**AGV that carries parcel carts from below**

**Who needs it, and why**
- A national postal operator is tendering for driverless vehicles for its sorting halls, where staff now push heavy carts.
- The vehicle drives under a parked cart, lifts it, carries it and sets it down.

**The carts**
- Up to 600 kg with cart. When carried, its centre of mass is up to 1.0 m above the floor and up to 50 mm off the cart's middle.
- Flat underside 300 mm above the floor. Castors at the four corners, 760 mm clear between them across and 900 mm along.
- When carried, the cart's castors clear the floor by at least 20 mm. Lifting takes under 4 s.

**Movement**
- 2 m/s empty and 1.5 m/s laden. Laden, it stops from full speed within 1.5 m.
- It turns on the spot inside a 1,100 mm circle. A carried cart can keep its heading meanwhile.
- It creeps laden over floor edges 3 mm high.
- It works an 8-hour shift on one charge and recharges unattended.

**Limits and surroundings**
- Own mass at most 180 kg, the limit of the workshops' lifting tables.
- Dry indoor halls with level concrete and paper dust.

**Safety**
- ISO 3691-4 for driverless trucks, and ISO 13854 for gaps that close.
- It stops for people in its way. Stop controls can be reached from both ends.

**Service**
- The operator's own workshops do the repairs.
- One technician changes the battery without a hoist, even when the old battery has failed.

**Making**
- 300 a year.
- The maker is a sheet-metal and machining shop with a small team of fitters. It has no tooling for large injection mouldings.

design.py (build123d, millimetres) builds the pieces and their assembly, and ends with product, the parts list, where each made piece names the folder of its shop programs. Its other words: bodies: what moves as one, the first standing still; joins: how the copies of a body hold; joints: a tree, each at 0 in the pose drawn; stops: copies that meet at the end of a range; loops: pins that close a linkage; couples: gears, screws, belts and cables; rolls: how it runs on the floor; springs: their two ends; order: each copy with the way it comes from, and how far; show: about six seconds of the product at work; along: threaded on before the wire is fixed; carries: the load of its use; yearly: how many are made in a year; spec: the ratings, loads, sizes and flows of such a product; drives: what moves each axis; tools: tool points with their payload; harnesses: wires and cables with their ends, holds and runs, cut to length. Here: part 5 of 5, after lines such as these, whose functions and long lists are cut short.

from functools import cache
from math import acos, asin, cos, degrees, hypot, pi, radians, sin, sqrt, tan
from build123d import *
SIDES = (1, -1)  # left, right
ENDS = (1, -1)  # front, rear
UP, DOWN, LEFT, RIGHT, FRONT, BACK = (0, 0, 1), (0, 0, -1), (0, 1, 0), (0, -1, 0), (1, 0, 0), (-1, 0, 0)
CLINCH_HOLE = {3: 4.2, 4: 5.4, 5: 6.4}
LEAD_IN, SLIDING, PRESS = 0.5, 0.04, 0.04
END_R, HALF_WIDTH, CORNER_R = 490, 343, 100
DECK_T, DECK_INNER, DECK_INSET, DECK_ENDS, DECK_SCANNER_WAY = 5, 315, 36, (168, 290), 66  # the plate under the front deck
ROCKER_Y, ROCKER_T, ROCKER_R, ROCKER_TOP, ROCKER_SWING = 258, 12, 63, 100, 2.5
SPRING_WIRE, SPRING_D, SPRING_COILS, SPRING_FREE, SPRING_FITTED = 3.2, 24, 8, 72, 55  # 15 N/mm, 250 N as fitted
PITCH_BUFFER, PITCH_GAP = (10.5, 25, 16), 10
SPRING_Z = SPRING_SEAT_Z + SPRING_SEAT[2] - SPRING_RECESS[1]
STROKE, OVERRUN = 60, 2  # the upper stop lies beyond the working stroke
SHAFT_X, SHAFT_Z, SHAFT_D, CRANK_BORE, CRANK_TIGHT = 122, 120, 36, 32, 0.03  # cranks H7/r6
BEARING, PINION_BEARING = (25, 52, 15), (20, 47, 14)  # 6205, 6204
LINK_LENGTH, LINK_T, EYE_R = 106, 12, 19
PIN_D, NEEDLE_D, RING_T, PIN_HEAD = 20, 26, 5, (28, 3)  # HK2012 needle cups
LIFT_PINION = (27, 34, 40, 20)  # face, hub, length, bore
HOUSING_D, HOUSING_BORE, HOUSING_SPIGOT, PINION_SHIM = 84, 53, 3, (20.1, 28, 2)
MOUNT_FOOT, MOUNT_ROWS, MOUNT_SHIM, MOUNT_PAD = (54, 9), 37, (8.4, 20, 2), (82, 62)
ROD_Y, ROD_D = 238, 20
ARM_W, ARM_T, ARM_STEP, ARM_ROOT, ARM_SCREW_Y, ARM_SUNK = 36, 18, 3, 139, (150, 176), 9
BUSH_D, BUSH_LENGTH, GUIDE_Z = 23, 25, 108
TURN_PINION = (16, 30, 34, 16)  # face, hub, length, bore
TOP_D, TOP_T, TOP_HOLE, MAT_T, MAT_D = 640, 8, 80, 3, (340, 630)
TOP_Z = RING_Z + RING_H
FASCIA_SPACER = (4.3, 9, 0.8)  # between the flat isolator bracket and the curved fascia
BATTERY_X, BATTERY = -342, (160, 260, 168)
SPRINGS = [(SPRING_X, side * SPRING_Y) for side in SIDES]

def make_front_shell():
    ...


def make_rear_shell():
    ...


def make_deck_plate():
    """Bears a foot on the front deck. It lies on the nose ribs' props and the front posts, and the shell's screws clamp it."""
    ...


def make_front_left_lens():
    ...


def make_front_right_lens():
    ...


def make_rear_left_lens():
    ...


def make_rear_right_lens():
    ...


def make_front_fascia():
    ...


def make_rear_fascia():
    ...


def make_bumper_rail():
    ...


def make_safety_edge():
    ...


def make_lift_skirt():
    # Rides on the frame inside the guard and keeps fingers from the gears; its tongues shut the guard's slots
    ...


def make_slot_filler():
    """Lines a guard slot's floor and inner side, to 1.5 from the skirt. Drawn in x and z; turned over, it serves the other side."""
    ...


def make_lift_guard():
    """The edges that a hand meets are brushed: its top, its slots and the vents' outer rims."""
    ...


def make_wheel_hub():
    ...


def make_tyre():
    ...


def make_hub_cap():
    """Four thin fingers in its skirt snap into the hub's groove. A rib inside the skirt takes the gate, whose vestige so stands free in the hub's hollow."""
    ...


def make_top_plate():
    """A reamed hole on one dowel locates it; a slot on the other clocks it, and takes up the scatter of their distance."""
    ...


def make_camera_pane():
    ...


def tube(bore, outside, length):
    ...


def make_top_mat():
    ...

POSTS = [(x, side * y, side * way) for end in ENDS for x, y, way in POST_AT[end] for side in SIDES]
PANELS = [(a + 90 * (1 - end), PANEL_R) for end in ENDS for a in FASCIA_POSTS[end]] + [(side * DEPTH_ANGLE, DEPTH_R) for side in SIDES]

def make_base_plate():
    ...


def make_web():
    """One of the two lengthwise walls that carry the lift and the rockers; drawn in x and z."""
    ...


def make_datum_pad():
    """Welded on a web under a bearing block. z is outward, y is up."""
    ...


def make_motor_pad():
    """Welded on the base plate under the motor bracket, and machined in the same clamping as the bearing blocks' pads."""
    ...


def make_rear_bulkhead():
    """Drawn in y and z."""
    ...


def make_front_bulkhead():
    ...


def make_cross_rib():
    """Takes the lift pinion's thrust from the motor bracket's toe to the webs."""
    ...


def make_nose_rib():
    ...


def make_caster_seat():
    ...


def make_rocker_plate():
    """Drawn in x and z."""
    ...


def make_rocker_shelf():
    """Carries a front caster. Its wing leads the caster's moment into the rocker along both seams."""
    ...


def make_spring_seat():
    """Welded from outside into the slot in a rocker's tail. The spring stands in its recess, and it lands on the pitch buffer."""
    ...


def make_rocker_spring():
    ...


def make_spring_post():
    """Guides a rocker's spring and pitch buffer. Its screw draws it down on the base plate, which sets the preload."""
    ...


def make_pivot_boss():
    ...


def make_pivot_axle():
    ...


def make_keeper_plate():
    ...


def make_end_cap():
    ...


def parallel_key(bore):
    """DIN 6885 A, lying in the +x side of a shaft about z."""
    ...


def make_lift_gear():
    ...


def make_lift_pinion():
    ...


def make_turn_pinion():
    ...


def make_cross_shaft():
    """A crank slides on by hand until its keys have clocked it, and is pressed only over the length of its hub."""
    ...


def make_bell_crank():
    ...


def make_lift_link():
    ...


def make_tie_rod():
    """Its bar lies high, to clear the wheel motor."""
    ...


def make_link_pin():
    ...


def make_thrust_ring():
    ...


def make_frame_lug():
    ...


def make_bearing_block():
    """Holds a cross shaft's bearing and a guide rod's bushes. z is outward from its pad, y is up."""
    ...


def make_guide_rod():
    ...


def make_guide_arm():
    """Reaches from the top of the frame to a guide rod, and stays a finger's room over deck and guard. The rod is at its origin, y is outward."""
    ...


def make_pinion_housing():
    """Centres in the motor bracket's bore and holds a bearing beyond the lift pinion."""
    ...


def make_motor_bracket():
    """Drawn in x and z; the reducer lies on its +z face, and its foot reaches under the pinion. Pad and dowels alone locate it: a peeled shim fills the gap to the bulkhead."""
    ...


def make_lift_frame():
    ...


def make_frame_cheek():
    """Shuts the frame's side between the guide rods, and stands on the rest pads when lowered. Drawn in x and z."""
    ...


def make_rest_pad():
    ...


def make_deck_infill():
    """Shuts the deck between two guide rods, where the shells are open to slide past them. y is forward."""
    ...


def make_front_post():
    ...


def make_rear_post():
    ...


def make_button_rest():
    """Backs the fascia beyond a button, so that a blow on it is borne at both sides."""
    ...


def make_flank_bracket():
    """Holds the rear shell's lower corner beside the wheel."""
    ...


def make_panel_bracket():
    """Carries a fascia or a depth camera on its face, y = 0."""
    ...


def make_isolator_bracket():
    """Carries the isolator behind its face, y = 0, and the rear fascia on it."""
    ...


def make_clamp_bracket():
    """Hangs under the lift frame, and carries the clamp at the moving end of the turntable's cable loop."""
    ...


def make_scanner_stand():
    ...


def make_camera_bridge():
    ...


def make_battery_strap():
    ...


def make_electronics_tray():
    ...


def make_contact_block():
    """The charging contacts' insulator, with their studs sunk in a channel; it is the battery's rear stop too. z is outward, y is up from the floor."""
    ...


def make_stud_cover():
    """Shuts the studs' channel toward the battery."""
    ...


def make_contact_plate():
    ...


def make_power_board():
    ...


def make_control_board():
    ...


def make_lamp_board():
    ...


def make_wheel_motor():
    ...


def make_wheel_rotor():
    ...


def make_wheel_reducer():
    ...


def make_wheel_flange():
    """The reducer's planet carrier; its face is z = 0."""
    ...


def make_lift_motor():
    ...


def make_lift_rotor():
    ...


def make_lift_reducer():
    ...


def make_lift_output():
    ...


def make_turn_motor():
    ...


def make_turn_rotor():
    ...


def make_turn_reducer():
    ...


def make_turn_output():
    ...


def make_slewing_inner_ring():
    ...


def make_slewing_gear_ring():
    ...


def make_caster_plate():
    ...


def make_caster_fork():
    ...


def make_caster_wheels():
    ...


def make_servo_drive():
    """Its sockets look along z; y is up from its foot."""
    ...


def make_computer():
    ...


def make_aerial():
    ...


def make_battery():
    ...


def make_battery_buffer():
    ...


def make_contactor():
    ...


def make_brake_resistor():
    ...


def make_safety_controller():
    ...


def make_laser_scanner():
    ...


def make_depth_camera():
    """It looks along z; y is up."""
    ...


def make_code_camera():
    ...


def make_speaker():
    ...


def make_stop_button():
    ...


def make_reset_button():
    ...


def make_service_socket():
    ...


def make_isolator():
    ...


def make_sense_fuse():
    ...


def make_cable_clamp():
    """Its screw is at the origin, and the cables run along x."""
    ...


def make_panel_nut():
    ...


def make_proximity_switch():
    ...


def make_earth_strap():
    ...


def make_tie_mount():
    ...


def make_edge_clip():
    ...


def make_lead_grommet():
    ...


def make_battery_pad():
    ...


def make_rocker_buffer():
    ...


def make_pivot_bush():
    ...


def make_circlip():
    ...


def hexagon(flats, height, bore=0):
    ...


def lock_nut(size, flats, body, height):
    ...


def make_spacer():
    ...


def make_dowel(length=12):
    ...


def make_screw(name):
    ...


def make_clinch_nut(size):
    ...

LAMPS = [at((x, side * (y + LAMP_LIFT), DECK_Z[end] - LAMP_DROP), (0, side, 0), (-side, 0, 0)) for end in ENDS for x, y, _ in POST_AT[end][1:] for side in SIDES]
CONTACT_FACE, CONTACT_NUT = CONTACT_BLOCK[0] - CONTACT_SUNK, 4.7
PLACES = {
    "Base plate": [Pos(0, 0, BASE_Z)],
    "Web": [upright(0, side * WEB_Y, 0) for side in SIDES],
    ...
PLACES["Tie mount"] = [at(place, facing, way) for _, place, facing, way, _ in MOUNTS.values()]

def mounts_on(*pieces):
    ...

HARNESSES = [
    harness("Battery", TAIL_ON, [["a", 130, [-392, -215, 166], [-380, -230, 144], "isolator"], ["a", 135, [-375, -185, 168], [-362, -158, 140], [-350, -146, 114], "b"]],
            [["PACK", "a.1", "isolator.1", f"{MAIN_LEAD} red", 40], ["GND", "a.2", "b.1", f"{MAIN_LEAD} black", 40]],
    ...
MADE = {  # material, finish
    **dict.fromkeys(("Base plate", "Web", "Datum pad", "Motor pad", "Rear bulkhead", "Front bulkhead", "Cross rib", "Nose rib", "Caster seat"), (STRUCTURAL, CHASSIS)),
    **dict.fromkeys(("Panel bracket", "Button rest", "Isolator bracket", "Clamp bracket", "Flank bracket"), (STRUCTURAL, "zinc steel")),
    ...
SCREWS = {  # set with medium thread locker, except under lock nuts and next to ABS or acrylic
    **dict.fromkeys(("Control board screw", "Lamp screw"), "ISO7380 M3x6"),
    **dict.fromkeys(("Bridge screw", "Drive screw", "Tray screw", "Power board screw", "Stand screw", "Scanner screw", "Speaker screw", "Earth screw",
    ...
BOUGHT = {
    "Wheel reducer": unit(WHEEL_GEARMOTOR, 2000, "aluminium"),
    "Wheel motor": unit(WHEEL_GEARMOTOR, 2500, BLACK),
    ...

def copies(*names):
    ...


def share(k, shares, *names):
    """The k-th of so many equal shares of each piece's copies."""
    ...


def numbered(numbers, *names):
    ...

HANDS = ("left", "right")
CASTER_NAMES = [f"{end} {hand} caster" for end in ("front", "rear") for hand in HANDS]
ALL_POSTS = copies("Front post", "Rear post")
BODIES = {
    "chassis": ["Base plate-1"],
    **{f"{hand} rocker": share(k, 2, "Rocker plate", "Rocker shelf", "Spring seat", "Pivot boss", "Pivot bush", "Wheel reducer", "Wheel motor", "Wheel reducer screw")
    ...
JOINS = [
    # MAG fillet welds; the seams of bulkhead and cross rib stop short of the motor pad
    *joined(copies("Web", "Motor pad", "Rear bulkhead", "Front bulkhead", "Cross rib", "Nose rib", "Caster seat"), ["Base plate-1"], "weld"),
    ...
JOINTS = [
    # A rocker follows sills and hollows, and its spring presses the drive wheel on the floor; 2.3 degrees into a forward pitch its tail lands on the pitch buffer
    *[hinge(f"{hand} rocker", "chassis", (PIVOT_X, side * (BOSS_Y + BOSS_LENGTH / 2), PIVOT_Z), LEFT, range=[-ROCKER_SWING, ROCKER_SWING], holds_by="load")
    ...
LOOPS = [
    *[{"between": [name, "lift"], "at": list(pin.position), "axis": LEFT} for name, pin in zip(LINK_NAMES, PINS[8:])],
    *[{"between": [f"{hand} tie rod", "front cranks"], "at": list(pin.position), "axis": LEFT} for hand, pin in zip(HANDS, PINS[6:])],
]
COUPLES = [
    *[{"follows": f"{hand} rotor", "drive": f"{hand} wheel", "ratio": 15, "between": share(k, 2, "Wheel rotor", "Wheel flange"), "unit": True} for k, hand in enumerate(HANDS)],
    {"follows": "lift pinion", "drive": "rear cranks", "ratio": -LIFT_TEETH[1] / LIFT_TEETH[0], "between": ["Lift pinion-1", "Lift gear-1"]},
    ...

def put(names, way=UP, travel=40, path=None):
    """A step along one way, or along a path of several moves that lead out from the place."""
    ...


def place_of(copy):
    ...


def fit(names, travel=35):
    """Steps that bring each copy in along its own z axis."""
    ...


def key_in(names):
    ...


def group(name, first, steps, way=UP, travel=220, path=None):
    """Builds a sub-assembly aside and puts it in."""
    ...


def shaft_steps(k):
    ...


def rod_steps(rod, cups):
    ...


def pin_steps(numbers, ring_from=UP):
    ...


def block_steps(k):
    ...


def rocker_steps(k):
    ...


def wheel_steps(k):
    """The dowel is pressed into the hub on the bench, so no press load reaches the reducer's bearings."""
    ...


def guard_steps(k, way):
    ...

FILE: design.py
def post_steps(k):
    lamp = {2: 0, 3: 1, 6: 2, 7: 3}.get(k)
    steps = fit([f"Post nut-{k + 1}"], 10)
    if lamp is not None:
        steps += [put(share(lamp, 4, "Lamp standoff"), -Plane(LAMPS[lamp]).z_dir, 12), *fit(share(lamp, 4, "Lamp board")), *fit(share(lamp, 4, "Lamp screw"))]
    return group(f"post {k + 1}", ALL_POSTS[k], steps)


def panel_steps(k):
    fascias = len(PANELS) - 2
    steps = fit(share(k, fascias, "Fascia nut")) + fit(share(k - fascias, 2, "Depth camera")) + fit(share(k - fascias, 2, "Depth camera screw"))
    return group(f"panel bracket {k + 1}", f"Panel bracket-{k + 1}", steps)


def shell_steps(end, away, drop):
    """A shell slides in under the top plate and drops over its wired fascia, with the lift up or down."""
    lenses = [put(f"{end} left lens-1", RIGHT), put(f"{end} right lens-1", LEFT)]
    return group(f"{end.lower()} shell", f"{end} shell-1", lenses, path=[(0, 0, drop), Vector(away) * (END_R + 50)])


def button_steps(button, nut):
    out = place_of(button).z_dir
    return [put(button, out), put(f"Panel nut-{nut}", -out)]


FRONT_FASCIA_SCREWS, REAR_FASCIA_SCREWS = ([screw for screw in copies("Fascia screw") if end * place_of(screw).origin.X > 0] for end in ENDS)

ORDER = [
    {"put": ["Base plate-1"]},
    put(copies("Web", "Motor pad")), *fit(copies("Datum pad")), put(copies("Rear bulkhead", "Front bulkhead", "Cross rib"), UP, 200), put(copies("Nose rib", "Caster seat"), UP, 200),
    *fit(mounts_on("Base plate", "Cross rib", "Rear bulkhead", "Caster seat"), 8),
    put("Pivot axle-1", LEFT, 560), put("Keeper plate-1", UP, 110), *fit(copies("Keeper screw")),
    put(copies("Rocker buffer", "Rest pad", "Edge clip")), *fit(copies("Battery buffer")),
    *group("lift gearmotor", "Motor bracket-1", [
        put(copies("Motor bracket dowel"), DOWN), put(copies("Lift reducer", "Lift motor", "Lift rotor", "Lift output"), RIGHT, 60),
        *fit(copies("Lift reducer screw")), key_in(["Lift pinion key-1"]), put("Lift pinion-1", LEFT, 58), *fit(["Pinion shim-1"]),
        *fit(copies("Pinion bearing inner ring", "Pinion bearing outer ring")), *fit(["Lift pinion washer-1"]), *fit(["Lift pinion screw-1"]),
        *fit(["Pinion housing-1"], 60), *fit(copies("Housing screw"), 75)]),
    put("Motor bracket shim-1", UP, 60), *fit(copies("Motor bracket screw"), 22),
    *group("linkage", "Cross shaft-1", [
        key_in(["Gear key-1"]), put("Lift gear-1", LEFT, 180), *fit(["Gear set screw-1"]), *shaft_steps(0),
        *rod_steps("Tie rod-1", (5, 7)), *rod_steps("Tie rod-2", (6, 8)), *pin_steps((5, 6)),
        *group("front shaft", "Cross shaft-2", shaft_steps(1), DOWN, 100), *pin_steps((7, 8)),
        # The bearings are pressed on by their inner rings; the blocks slide over the outer rings
        *[step for k in range(4) for step in fit(share(k, 4, "Bearing inner ring", "Bearing outer ring"))]], path=[(4.8, 0, 2.4), (0, 0, 220)]),
    *fit(copies("Block dowel")), *[step for k in range(4) for step in block_steps(k)], *fit(copies("Block screw")),
    *rocker_steps(0), *rocker_steps(1), *fit(numbered((1, 2), "End cap")), *fit(numbered((1, 2), "End cap screw")),
    put(copies("Pitch buffer"), BACK), *fit(copies("Rocker spring"), 120), *fit(copies("Spring post"), 150), *fit(copies("Spring post screw")),
    put(numbered((1, 2), "Proximity switch"), RIGHT), *fit(numbered((1, 2), "Switch nut")),
    *[put(share(k, 4, "Caster plate", "Caster fork", "Caster wheels"), DOWN, 90) for k in range(4)], *fit(copies("Caster screw"), 14),
    *group("code cameras", "Camera bridge-1", [
        put("Code camera-1"), put("Code camera-2", DOWN, 110), *fit(copies("Code camera screw")), *fit(copies("Code camera nut"))]),
    *fit(copies("Bridge screw"), 12), put(copies("Servo drive"), UP, 150), *fit(copies("Drive screw")),
    *group("lift frame", "Lift frame-1", [
        put("Clamp bracket-1", DOWN), *fit(copies("Clamp bracket screw")),
        put(copies("Turn reducer", "Turn motor", "Turn rotor", "Turn output"), DOWN), *fit(copies("Turn reducer screw")),
        put("Turn pinion key-1", path=[place_of("Turn pinion key-1").x_dir * 5, (0, 0, 40)]),
        put("Turn pinion-1"), *fit(["Turn pinion washer-1"]), *fit(["Turn pinion screw-1"]),
        put("Proximity switch-3"), put("Switch nut-3")], path=[(0, 0, 10), (20, 0, 0), (0, 0, 200)]),
    *fit(copies("Lug screw")), *fit(copies("Cable clamp")), *fit(copies("Cable clamp screw")),
    # The dowels are pressed in on the bench, with an anvil under the gear ring
    {"group": "slewing ring", "steps": [{"put": copies("Slewing gear ring", "Slewing inner ring")}, *fit(copies("Top dowel"))]},
    put("@slewing ring"), *fit(copies("Ring screw")),
    # Each rod finds its place in its bushes before its arm is screwed to the frame
    *[step for n in range(1, 5) for step in group(f"guide {n}", f"Guide arm-{n}", [put(f"Guide rod-{n}", DOWN), *fit([f"Rod screw-{n}"])])], *fit(copies("Arm screw")),
    *fit(numbered(range(3, 7), "End cap"), 90), *fit(numbered(range(3, 7), "End cap screw"), 100),
    *fit(copies("Frame cheek")), *fit(copies("Cheek screw")),
    *[put(skirt, path=[(0, 0, -ARM_T), (end * 180, 0, 0)]) for skirt, end in zip(copies("Lift skirt"), ENDS)], *fit(copies("Skirt screw")),
    *guard_steps(0, FRONT), *guard_steps(1, BACK), *fit(copies("Guard screw")), *fit(mounts_on("Lift guard", "Web"), 8),
    put("Deck infill-1", LEFT, 70), put("Deck infill-2", RIGHT, 70),
    *[put(copies("Infill screw")[k::2], path=[(0, 0, 12), (0, side * 100, 0)]) for k, side in enumerate(SIDES)],
    put(copies("Spacer")), put("Power board-1"), *fit(copies("Power board screw")),
    put(copies("Contactor", "Brake resistor", "Safety controller"), UP, 120), *fit(copies("Contactor screw", "Resistor screw", "Controller screw")),
    *group("tray", "Electronics tray-1", [put(copies("Tray nut", "Tray standoff"), DOWN)], UP, 60), *fit(copies("Tray screw")),
    put(copies("Control board", "Computer")), *fit(copies("Control board screw", "Computer screw", "Aerial"), 60),
    *group("scanner", "Scanner stand-1", [put("Laser scanner-1"), *fit(copies("Scanner screw"))]), put("Speaker-1"), *fit(copies("Stand screw", "Speaker screw")),
    *group("charging contacts", "Contact block-1", [*fit(copies("Contact plate")), *fit(copies("Contact screw"), 40), *fit(copies("Contact nut"))]),
    *fit(copies("Contact block screw"), 20), put("Sense fuse-1"), *fit(["Sense fuse screw-1"]), put(copies("Flank bracket")), *fit(copies("Flank bracket screw"), 12),
    *[step for k in range(len(POSTS)) for step in post_steps(k)], *[step for k in range(len(PANELS)) for step in panel_steps(k)],
    put(copies("Button rest", "Isolator bracket"), UP, 120), *fit(copies("Post screw", "Panel bracket screw"), 12),
    put("Isolator-1", path=[place_of("Isolator-1").z_dir * -20, (0, 0, 100)]), *fit(copies("Isolator screw", "Fascia spacer")),
    *fit(mounts_on("Computer", "Front post", "Panel bracket", "Contact block", "Servo drive"), 8),
    put("Bumper rail-1", FRONT, 380), put("Bumper rail-2", BACK, 380), *fit(copies("Rail screw"), 12), *fit(copies("Lead grommet"), 8),
    put("Safety edge-1", FRONT, 380), put("Safety edge-2", BACK, 380), put("Earth strap-1", DOWN), *fit(["Earth screw-1"], 12),
    *fit(copies("Contact lock nut"), 20), *fit(["Stud cover-1"]), *fit(copies("Cover screw")),
    *wheel_steps(0), *wheel_steps(1), *fit(copies("Hub screw")), *fit(copies("Hub cap")),
    *group("top", "Top plate-1", [put("Camera pane-1", DOWN), *fit(copies("Pane screw")), put("Top mat-1")], UP, 40), *fit(copies("Top screw")),
    put("Battery-1", path=[(0, 0, 112), (-2 * BATTERY[0], 0, 0)]),
    *group("strap", "Battery strap-1", [put(copies("Battery pad"), DOWN)], UP, 130), *fit(copies("Strap screw")),
    *group("rear fascia", "Rear fascia-1", [step for button, nut in (("Stop button-2", 2), ("Release button-1", 4), ("Service socket-1", 5))
                                            for step in button_steps(button, nut)], BACK, 130),
    *fit(REAR_FASCIA_SCREWS), *fit(copies("Contactor nut"), 15),
    *group("front fascia", "Front fascia-1", button_steps("Stop button-1", 1) + button_steps("Reset button-1", 3), path=[(0, 0, 30), (130, 0, 0)]),
    *fit(FRONT_FASCIA_SCREWS),
    put("Deck plate-1", path=[(0, 0, 55), (DECK_INNER, 0, 0)]),
    *shell_steps("Front", FRONT, 41), *shell_steps("Rear", BACK, 30), *fit(copies("Shell screw", "Flank screw")),
]


def placed(name, piece):
    return [place * piece for place in PLACES[name]]


if __name__ == "__main__":
    assembly = Compound(children=[
        *placed("Base plate", make_base_plate()),  # Base plate
        *placed("Web", make_web()),  # Web
        *placed("Datum pad", make_datum_pad()),  # Datum pad
        *placed("Motor pad", make_motor_pad()),  # Motor pad
        *placed("Rear bulkhead", make_rear_bulkhead()),  # Rear bulkhead
        *placed("Front bulkhead", make_front_bulkhead()),  # Front bulkhead
        *placed("Cross rib", make_cross_rib()),  # Cross rib
        *placed("Nose rib", make_nose_rib()),  # Nose rib
        *placed("Caster seat", make_caster_seat()),  # Caster seat
        *placed("Edge clip", make_edge_clip()),  # Edge clip
        *placed("Caster plate", make_caster_plate()),  # Caster plate
        *placed("Caster fork", make_caster_fork()),  # Caster fork
        *placed("Caster wheels", make_caster_wheels()),  # Caster wheels
        *placed("Caster screw", make_screw("Caster screw")),  # Caster screw
        *placed("Pivot axle", make_pivot_axle()),  # Pivot axle
        *placed("Keeper plate", make_keeper_plate()),  # Keeper plate
        *placed("Keeper screw", make_screw("Keeper screw")),  # Keeper screw
        *placed("Rocker plate", make_rocker_plate()),  # Rocker plate
        *placed("Rocker shelf", make_rocker_shelf()),  # Rocker shelf
        *placed("Pivot boss", make_pivot_boss()),  # Pivot boss
        *placed("Pivot bush", make_pivot_bush()),  # Pivot bush
        *placed("Rocker buffer", make_rocker_buffer()),  # Rocker buffer
        *placed("Spring seat", make_spring_seat()),  # Spring seat
        *placed("Pitch buffer", tube(*PITCH_BUFFER)),  # Pitch buffer
        *placed("Rocker spring", make_rocker_spring()),  # Rocker spring
        *placed("Spring post", make_spring_post()),  # Spring post
        *placed("Spring post screw", make_screw("Spring post screw")),  # Spring post screw
        *placed("End cap", make_end_cap()),  # End cap
        *placed("End cap screw", make_screw("End cap screw")),  # End cap screw
        *placed("Wheel reducer", make_wheel_reducer()),  # Wheel reducer
        *placed("Wheel motor", make_wheel_motor()),  # Wheel motor
        *placed("Wheel rotor", make_wheel_rotor()),  # Wheel rotor
        *placed("Wheel flange", make_wheel_flange()),  # Wheel flange
        *placed("Wheel reducer screw", make_screw("Wheel reducer screw")),  # Wheel reducer screw
        *placed("Wheel hub", make_wheel_hub()),  # Wheel hub
        *placed("Tyre", make_tyre()),  # Tyre
        *placed("Hub cap", make_hub_cap()),  # Hub cap
        *placed("Hub screw", make_screw("Hub screw")),  # Hub screw
        *placed("Hub dowel", make_dowel()),  # Hub dowel
        *placed("Motor bracket", make_motor_bracket()),  # Motor bracket
        *placed("Motor bracket screw", make_screw("Motor bracket screw")),  # Motor bracket screw
        *placed("Motor bracket dowel", make_dowel(16)),  # Motor bracket dowel
        *placed("Motor bracket shim", tube(*MOUNT_SHIM)),  # Motor bracket shim
        *placed("Lift reducer", make_lift_reducer()),  # Lift reducer
        *placed("Lift motor", make_lift_motor()),  # Lift motor
        *placed("Lift rotor", make_lift_rotor()),  # Lift rotor
        *placed("Lift output", make_lift_output()),  # Lift output
        *placed("Lift reducer screw", make_screw("Lift reducer screw")),  # Lift reducer screw
        *placed("Lift pinion", make_lift_pinion()),  # Lift pinion
        *placed("Lift pinion key", parallel_key(LIFT_PINION[3])),  # Lift pinion key
        *placed("Lift pinion washer", tube(6.4, 28, 2)),  # Lift pinion washer
        *placed("Lift pinion screw", make_screw("Lift pinion screw")),  # Lift pinion screw
        *placed("Pinion shim", tube(*PINION_SHIM)),  # Pinion shim
        *placed("Pinion bearing inner ring", tube(PINION_BEARING[0], 29, PINION_BEARING[2])),  # Pinion bearing inner ring
        *placed("Pinion bearing outer ring", tube(29.4, *PINION_BEARING[1:])),  # Pinion bearing outer ring
        *placed("Pinion housing", make_pinion_housing()),  # Pinion housing
        *placed("Housing screw", make_screw("Housing screw")),  # Housing screw
        *placed("Cross shaft", make_cross_shaft()),  # Cross shaft
        *placed("Lift gear", make_lift_gear()),  # Lift gear
        *placed("Gear key", parallel_key(SHAFT_D)),  # Gear key
        *placed("Gear set screw", make_screw("Gear set screw")),  # Gear set screw
        *placed("Bell crank", make_bell_crank()),  # Bell crank
        *placed("Crank key", parallel_key(CRANK_BORE)),  # Crank key
        *placed("Lift link", make_lift_link()),  # Lift link
        *placed("Tie rod", make_tie_rod()),  # Tie rod
        *placed("Link pin", make_link_pin()),  # Link pin
        *placed("Needle cup", tube(PIN_D + 0.025, NEEDLE_D, LINK_T)),  # Needle cup
        *placed("Thrust ring", make_thrust_ring()),  # Thrust ring
        *placed("Circlip", make_circlip()),  # Circlip
        *placed("Bearing block", make_bearing_block()),  # Bearing block
        *placed("Bearing inner ring", tube(BEARING[0], 33.6, BEARING[2])),  # Bearing inner ring
        *placed("Bearing outer ring", tube(34, *BEARING[1:])),  # Bearing outer ring
        *placed("Block screw", make_screw("Block screw")),  # Block screw
        *placed("Block dowel", make_dowel(16)),  # Block dowel
        *placed("Guide bush", tube(ROD_D + 0.02, BUSH_D + PRESS, BUSH_LENGTH)),  # Guide bush
        *placed("Guide rod", make_guide_rod()),  # Guide rod
        *placed("Rod screw", make_screw("Rod screw")),  # Rod screw
        *placed("Guide arm", make_guide_arm()),  # Guide arm
        *placed("Arm screw", make_screw("Arm screw")),  # Arm screw
        *placed("Rest pad", make_rest_pad()),  # Rest pad
        *placed("Lift frame", make_lift_frame()),  # Lift frame
        *placed("Frame cheek", make_frame_cheek()),  # Frame cheek
        *placed("Cheek screw", make_screw("Cheek screw")),  # Cheek screw
        *placed("Lift skirt", make_lift_skirt()),  # Lift skirt
        *placed("Skirt screw", make_screw("Skirt screw")),  # Skirt screw
        *placed("Frame lug", make_frame_lug()),  # Frame lug
        *placed("Lug screw", make_screw("Lug screw")),  # Lug screw
        *placed("Proximity switch", make_proximity_switch()),  # Proximity switch
        *placed("Switch nut", hexagon(13, 4, 8)),  # Switch nut
        *placed("Turn reducer", make_turn_reducer()),  # Turn reducer
        *placed("Turn motor", make_turn_motor()),  # Turn motor
        *placed("Turn rotor", make_turn_rotor()),  # Turn rotor
        *placed("Turn output", make_turn_output()),  # Turn output
        *placed("Turn reducer screw", make_screw("Turn reducer screw")),  # Turn reducer screw
        *placed("Turn pinion", make_turn_pinion()),  # Turn pinion
        *placed("Turn pinion key", parallel_key(TURN_PINION[3])),  # Turn pinion key
        *placed("Turn pinion washer", tube(5.3, 22, 2)),  # Turn pinion washer
        *placed("Turn pinion screw", make_screw("Turn pinion screw")),  # Turn pinion screw
        *placed("Slewing inner ring", make_slewing_inner_ring()),  # Slewing inner ring
        *placed("Slewing gear ring", make_slewing_gear_ring()),  # Slewing gear ring
        *placed("Ring screw", make_screw("Ring screw")),  # Ring screw
        *placed("Top plate", make_top_plate()),  # Top plate
        *placed("Top screw", make_screw("Top screw")),  # Top screw
        *placed("Top dowel", make_dowel()),  # Top dowel
        *placed("Camera pane", make_camera_pane()),  # Camera pane
        *placed("Pane screw", make_screw("Pane screw")),  # Pane screw
        *placed("Top mat", make_top_mat()),  # Top mat
        *placed("Lift guard", make_lift_guard()),  # Lift guard
        *placed("Guard screw", make_screw("Guard screw")),  # Guard screw
        *placed("Slot filler", make_slot_filler()),  # Slot filler
        *placed("Filler screw", make_screw("Filler screw")),  # Filler screw
        *placed("Clamp bracket", make_clamp_bracket()),  # Clamp bracket
        *placed("Clamp bracket screw", make_screw("Clamp bracket screw")),  # Clamp bracket screw
        *placed("Cable clamp", make_cable_clamp()),  # Cable clamp
        *placed("Cable clamp screw", make_screw("Cable clamp screw")),  # Cable clamp screw
        *placed("Deck infill", make_deck_infill()),  # Deck infill
        *placed("Infill screw", make_screw("Infill screw")),  # Infill screw
        *placed("Camera bridge", make_camera_bridge()),  # Camera bridge
        *placed("Bridge screw", make_screw("Bridge screw")),  # Bridge screw
        *placed("Code camera", make_code_camera()),  # Code camera
        *placed("Code camera screw", make_screw("Code camera screw")),  # Code camera screw
        *placed("Code camera nut", lock_nut(4, 7, 3.2, 5)),  # Code camera nut
        *placed("Servo drive", make_servo_drive()),  # Servo drive
        *placed("Drive screw", make_screw("Drive screw")),  # Drive screw
        *placed("Spacer", make_spacer()),  # Spacer
        *placed("Electronics tray", make_electronics_tray()),  # Electronics tray
        *placed("Tray screw", make_screw("Tray screw")),  # Tray screw
        *placed("Tray nut", make_clinch_nut(4)),  # Tray nut
        *placed("Tray standoff", tube(3, CLINCH_HOLE[3], 10)),  # Tray standoff
        *placed("Control board", make_control_board()),  # Control board
        *placed("Control board screw", make_screw("Control board screw")),  # Control board screw
        *placed("Computer", make_computer()),  # Computer
        *placed("Computer screw", make_screw("Computer screw")),  # Computer screw
        *placed("Aerial", make_aerial()),  # Aerial
        *placed("Power board", make_power_board()),  # Power board
        *placed("Power board screw", make_screw("Power board screw")),  # Power board screw
        *placed("Contactor", make_contactor()),  # Contactor
        *placed("Contactor screw", make_screw("Contactor screw")),  # Contactor screw
        *placed("Contactor nut", hexagon(8, CONTACT_NUT, 5)),  # Contactor nut
        *placed("Brake resistor", make_brake_resistor()),  # Brake resistor
        *placed("Resistor screw", make_screw("Resistor screw")),  # Resistor screw
        *placed("Safety controller", make_safety_controller()),  # Safety controller
        *placed("Controller screw", make_screw("Controller screw")),  # Controller screw
        *placed("Scanner stand", make_scanner_stand()),  # Scanner stand
        *placed("Stand screw", make_screw("Stand screw")),  # Stand screw
        *placed("Laser scanner", make_laser_scanner()),  # Laser scanner
        *placed("Scanner screw", make_screw("Scanner screw")),  # Scanner screw
        *placed("Speaker", make_speaker()),  # Speaker
        *placed("Speaker screw", make_screw("Speaker screw")),  # Speaker screw
        *placed("Battery", make_battery()),  # Battery
        *placed("Battery strap", make_battery_strap()),  # Battery strap
        *placed("Battery pad", make_battery_pad()),  # Battery pad
        *placed("Battery buffer", make_battery_buffer()),  # Battery buffer
        *placed("Strap screw", make_screw("Strap screw")),  # Strap screw
        *placed("Contact block", make_contact_block()),  # Contact block
        *placed("Contact block screw", make_screw("Contact block screw")),  # Contact block screw
        *placed("Contact plate", make_contact_plate()),  # Contact plate
        *placed("Contact screw", make_screw("Contact screw")),  # Contact screw
        *placed("Contact nut", hexagon(8, CONTACT_NUT, 5)),  # Contact nut
        *placed("Contact lock nut", lock_nut(5, 8, CONTACT_NUT, 6.2)),  # Contact lock nut
        *placed("Stud cover", make_stud_cover()),  # Stud cover
        *placed("Cover screw", make_screw("Cover screw")),  # Cover screw
        *placed("Sense fuse", make_sense_fuse()),  # Sense fuse
        *placed("Sense fuse screw", make_screw("Sense fuse screw")),  # Sense fuse screw
        *placed("Earth strap", make_earth_strap()),  # Earth strap
        *placed("Earth screw", make_screw("Earth screw")),  # Earth screw
        *placed("Front post", make_front_post()),  # Front post
        *placed("Rear post", make_rear_post()),  # Rear post
        *placed("Post screw", make_screw("Post screw")),  # Post screw
        *placed("Post nut", make_clinch_nut(5)),  # Post nut
        *placed("Lamp board", make_lamp_board()),  # Lamp board
        *placed("Lamp standoff", tube(3, CLINCH_HOLE[3], 8)),  # Lamp standoff
        *placed("Lamp screw", make_screw("Lamp screw")),  # Lamp screw
        *placed("Panel bracket", make_panel_bracket()),  # Panel bracket
        *placed("Button rest", make_button_rest()),  # Button rest
        *placed("Isolator bracket", make_isolator_bracket()),  # Isolator bracket
        *placed("Flank bracket", make_flank_bracket()),  # Flank bracket
        *placed("Flank bracket screw", make_screw("Flank bracket screw")),  # Flank bracket screw
        *placed("Panel bracket screw", make_screw("Panel bracket screw")),  # Panel bracket screw
        *placed("Fascia nut", make_clinch_nut(4)),  # Fascia nut
        *placed("Depth camera", make_depth_camera()),  # Depth camera
        *placed("Depth camera screw", make_screw("Depth camera screw")),  # Depth camera screw
        *placed("Bumper rail", make_bumper_rail()),  # Bumper rail
        *placed("Safety edge", make_safety_edge()),  # Safety edge
        *placed("Lead grommet", make_lead_grommet()),  # Lead grommet
        *placed("Rail screw", make_screw("Rail screw")),  # Rail screw
        *placed("Deck plate", make_deck_plate()),  # Deck plate
        *placed("Front shell", make_front_shell()),  # Front shell
        *placed("Rear shell", make_rear_shell()),  # Rear shell
        *placed("Shell screw", make_screw("Shell screw")),  # Shell screw
        *placed("Flank screw", make_screw("Flank screw")),  # Flank screw
        *placed("Front left lens", make_front_left_lens()),  # Front left lens
        *placed("Front right lens", make_front_right_lens()),  # Front right lens
        *placed("Rear left lens", make_rear_left_lens()),  # Rear left lens
        *placed("Rear right lens", make_rear_right_lens()),  # Rear right lens
        *placed("Front fascia", make_front_fascia()),  # Front fascia

        *placed("Rear fascia", make_rear_fascia()),  # Rear fascia
        *placed("Fascia screw", make_screw("Fascia screw")),  # Fascia screw
        *placed("Fascia spacer", tube(*FASCIA_SPACER)),  # Fascia spacer
        *placed("Stop button", make_stop_button()),  # Stop button
        *placed("Reset button", make_reset_button()),  # Reset button
        *placed("Isolator", make_isolator()),  # Isolator
        *placed("Isolator screw", make_screw("Isolator screw")),  # Isolator screw
        *placed("Release button", make_reset_button()),  # Release button
        *placed("Service socket", make_service_socket()),  # Service socket
        *placed("Panel nut", make_panel_nut()),  # Panel nut
        *placed("Tie mount", make_tie_mount()),  # Tie mount
    ])

product = {
    "name": "Under-ride lifting AGV, 600 kg",
    "yearly": 300,
    "pieces": {
        **{name: {"folder": name.lower().replace(" ", "_"), "material": material, "finish": finish} for name, (material, finish) in MADE.items()},
        **{name: {"bought": size} for name, size in SCREWS.items()},
        **BOUGHT,
    },
    "bodies": BODIES,
    "joins": JOINS,
    "joints": JOINTS,
    "loops": LOOPS,
    "couples": COUPLES,
    "stops": [
        {"joint": "lift", "at": OVERRUN, "between": ["End cap-3", "Bearing block-3"]},
        {"joint": "lift", "at": -STROKE, "between": ["Frame cheek-1", "Rest pad-1"]},
        *[{"joint": f"{hand} rocker", "at": end * ROCKER_SWING, "between": [f"Rocker plate-{k + 1}", buffer]}
          for k, hand in enumerate(HANDS) for end, buffer in zip(ENDS, share(k, 2, "Rocker buffer"))],
    ],
    "springs": [{"copy": spring, "from": [f"{hand} rocker", [x, y, SPRING_Z]], "to": ["chassis", [x, y, SPRING_Z + SPRING_FITTED]]}
                for spring, hand, (x, y) in zip(copies("Rocker spring"), HANDS, SPRINGS)],
    "drives": [
        *[{"joint": f"{hand} wheel", "by": share(k, 2, "Wheel motor", "Wheel rotor"), "rated": 32, "peak": 80, "speed": 1150, "brake": True} for k, hand in enumerate(HANDS)],
        # At their peaks the lift asks 165 N m of its reducer and the turntable 34; the drives limit the motors' currents to that
        {"joint": "lift", "by": ["Lift motor-1", "Lift rotor-1"], "rated": 8200, "peak": 12000, "speed": 30, "brake": True},
        {"joint": "turntable", "by": ["Turn motor-1", "Turn rotor-1"], "rated": 120, "peak": 200, "speed": 60, "brake": True},
    ],
    "tools": [{"on": "Top mat-1", "at": [0, 0, TOP_Z + TOP_T + MAT_T], "payload_kg": 600}],
    "carries": [{"on": ["Top mat-1"], "newtons": 5900}],
    "rolls": {"along": FRONT, "wheels": [*zip((f"{hand} wheel" for hand in HANDS), copies("Tyre")), *zip((f"{name} wheels" for name in CASTER_NAMES), copies("Caster wheels"))]},
    "harnesses": HARNESSES,
    "order": ORDER,
    "show": [
        {"move": {"lift": -STROKE}, "seconds": 1},
        {"move": {"roll": 500}, "seconds": 1.2},
        {"move": {"lift": 0}, "light": True, "seconds": 1.5},
        {"move": {"roll": 1100}, "seconds": 1.3},
        {"move": {"turntable": 180}, "seconds": 2},
    ],
    "spec": {"size": [2 * END_R, 2 * HALF_WIDTH, TOP_Z + TOP_T + MAT_T], "grams": 160000, "volts": 48, "run_hours": 8},
}
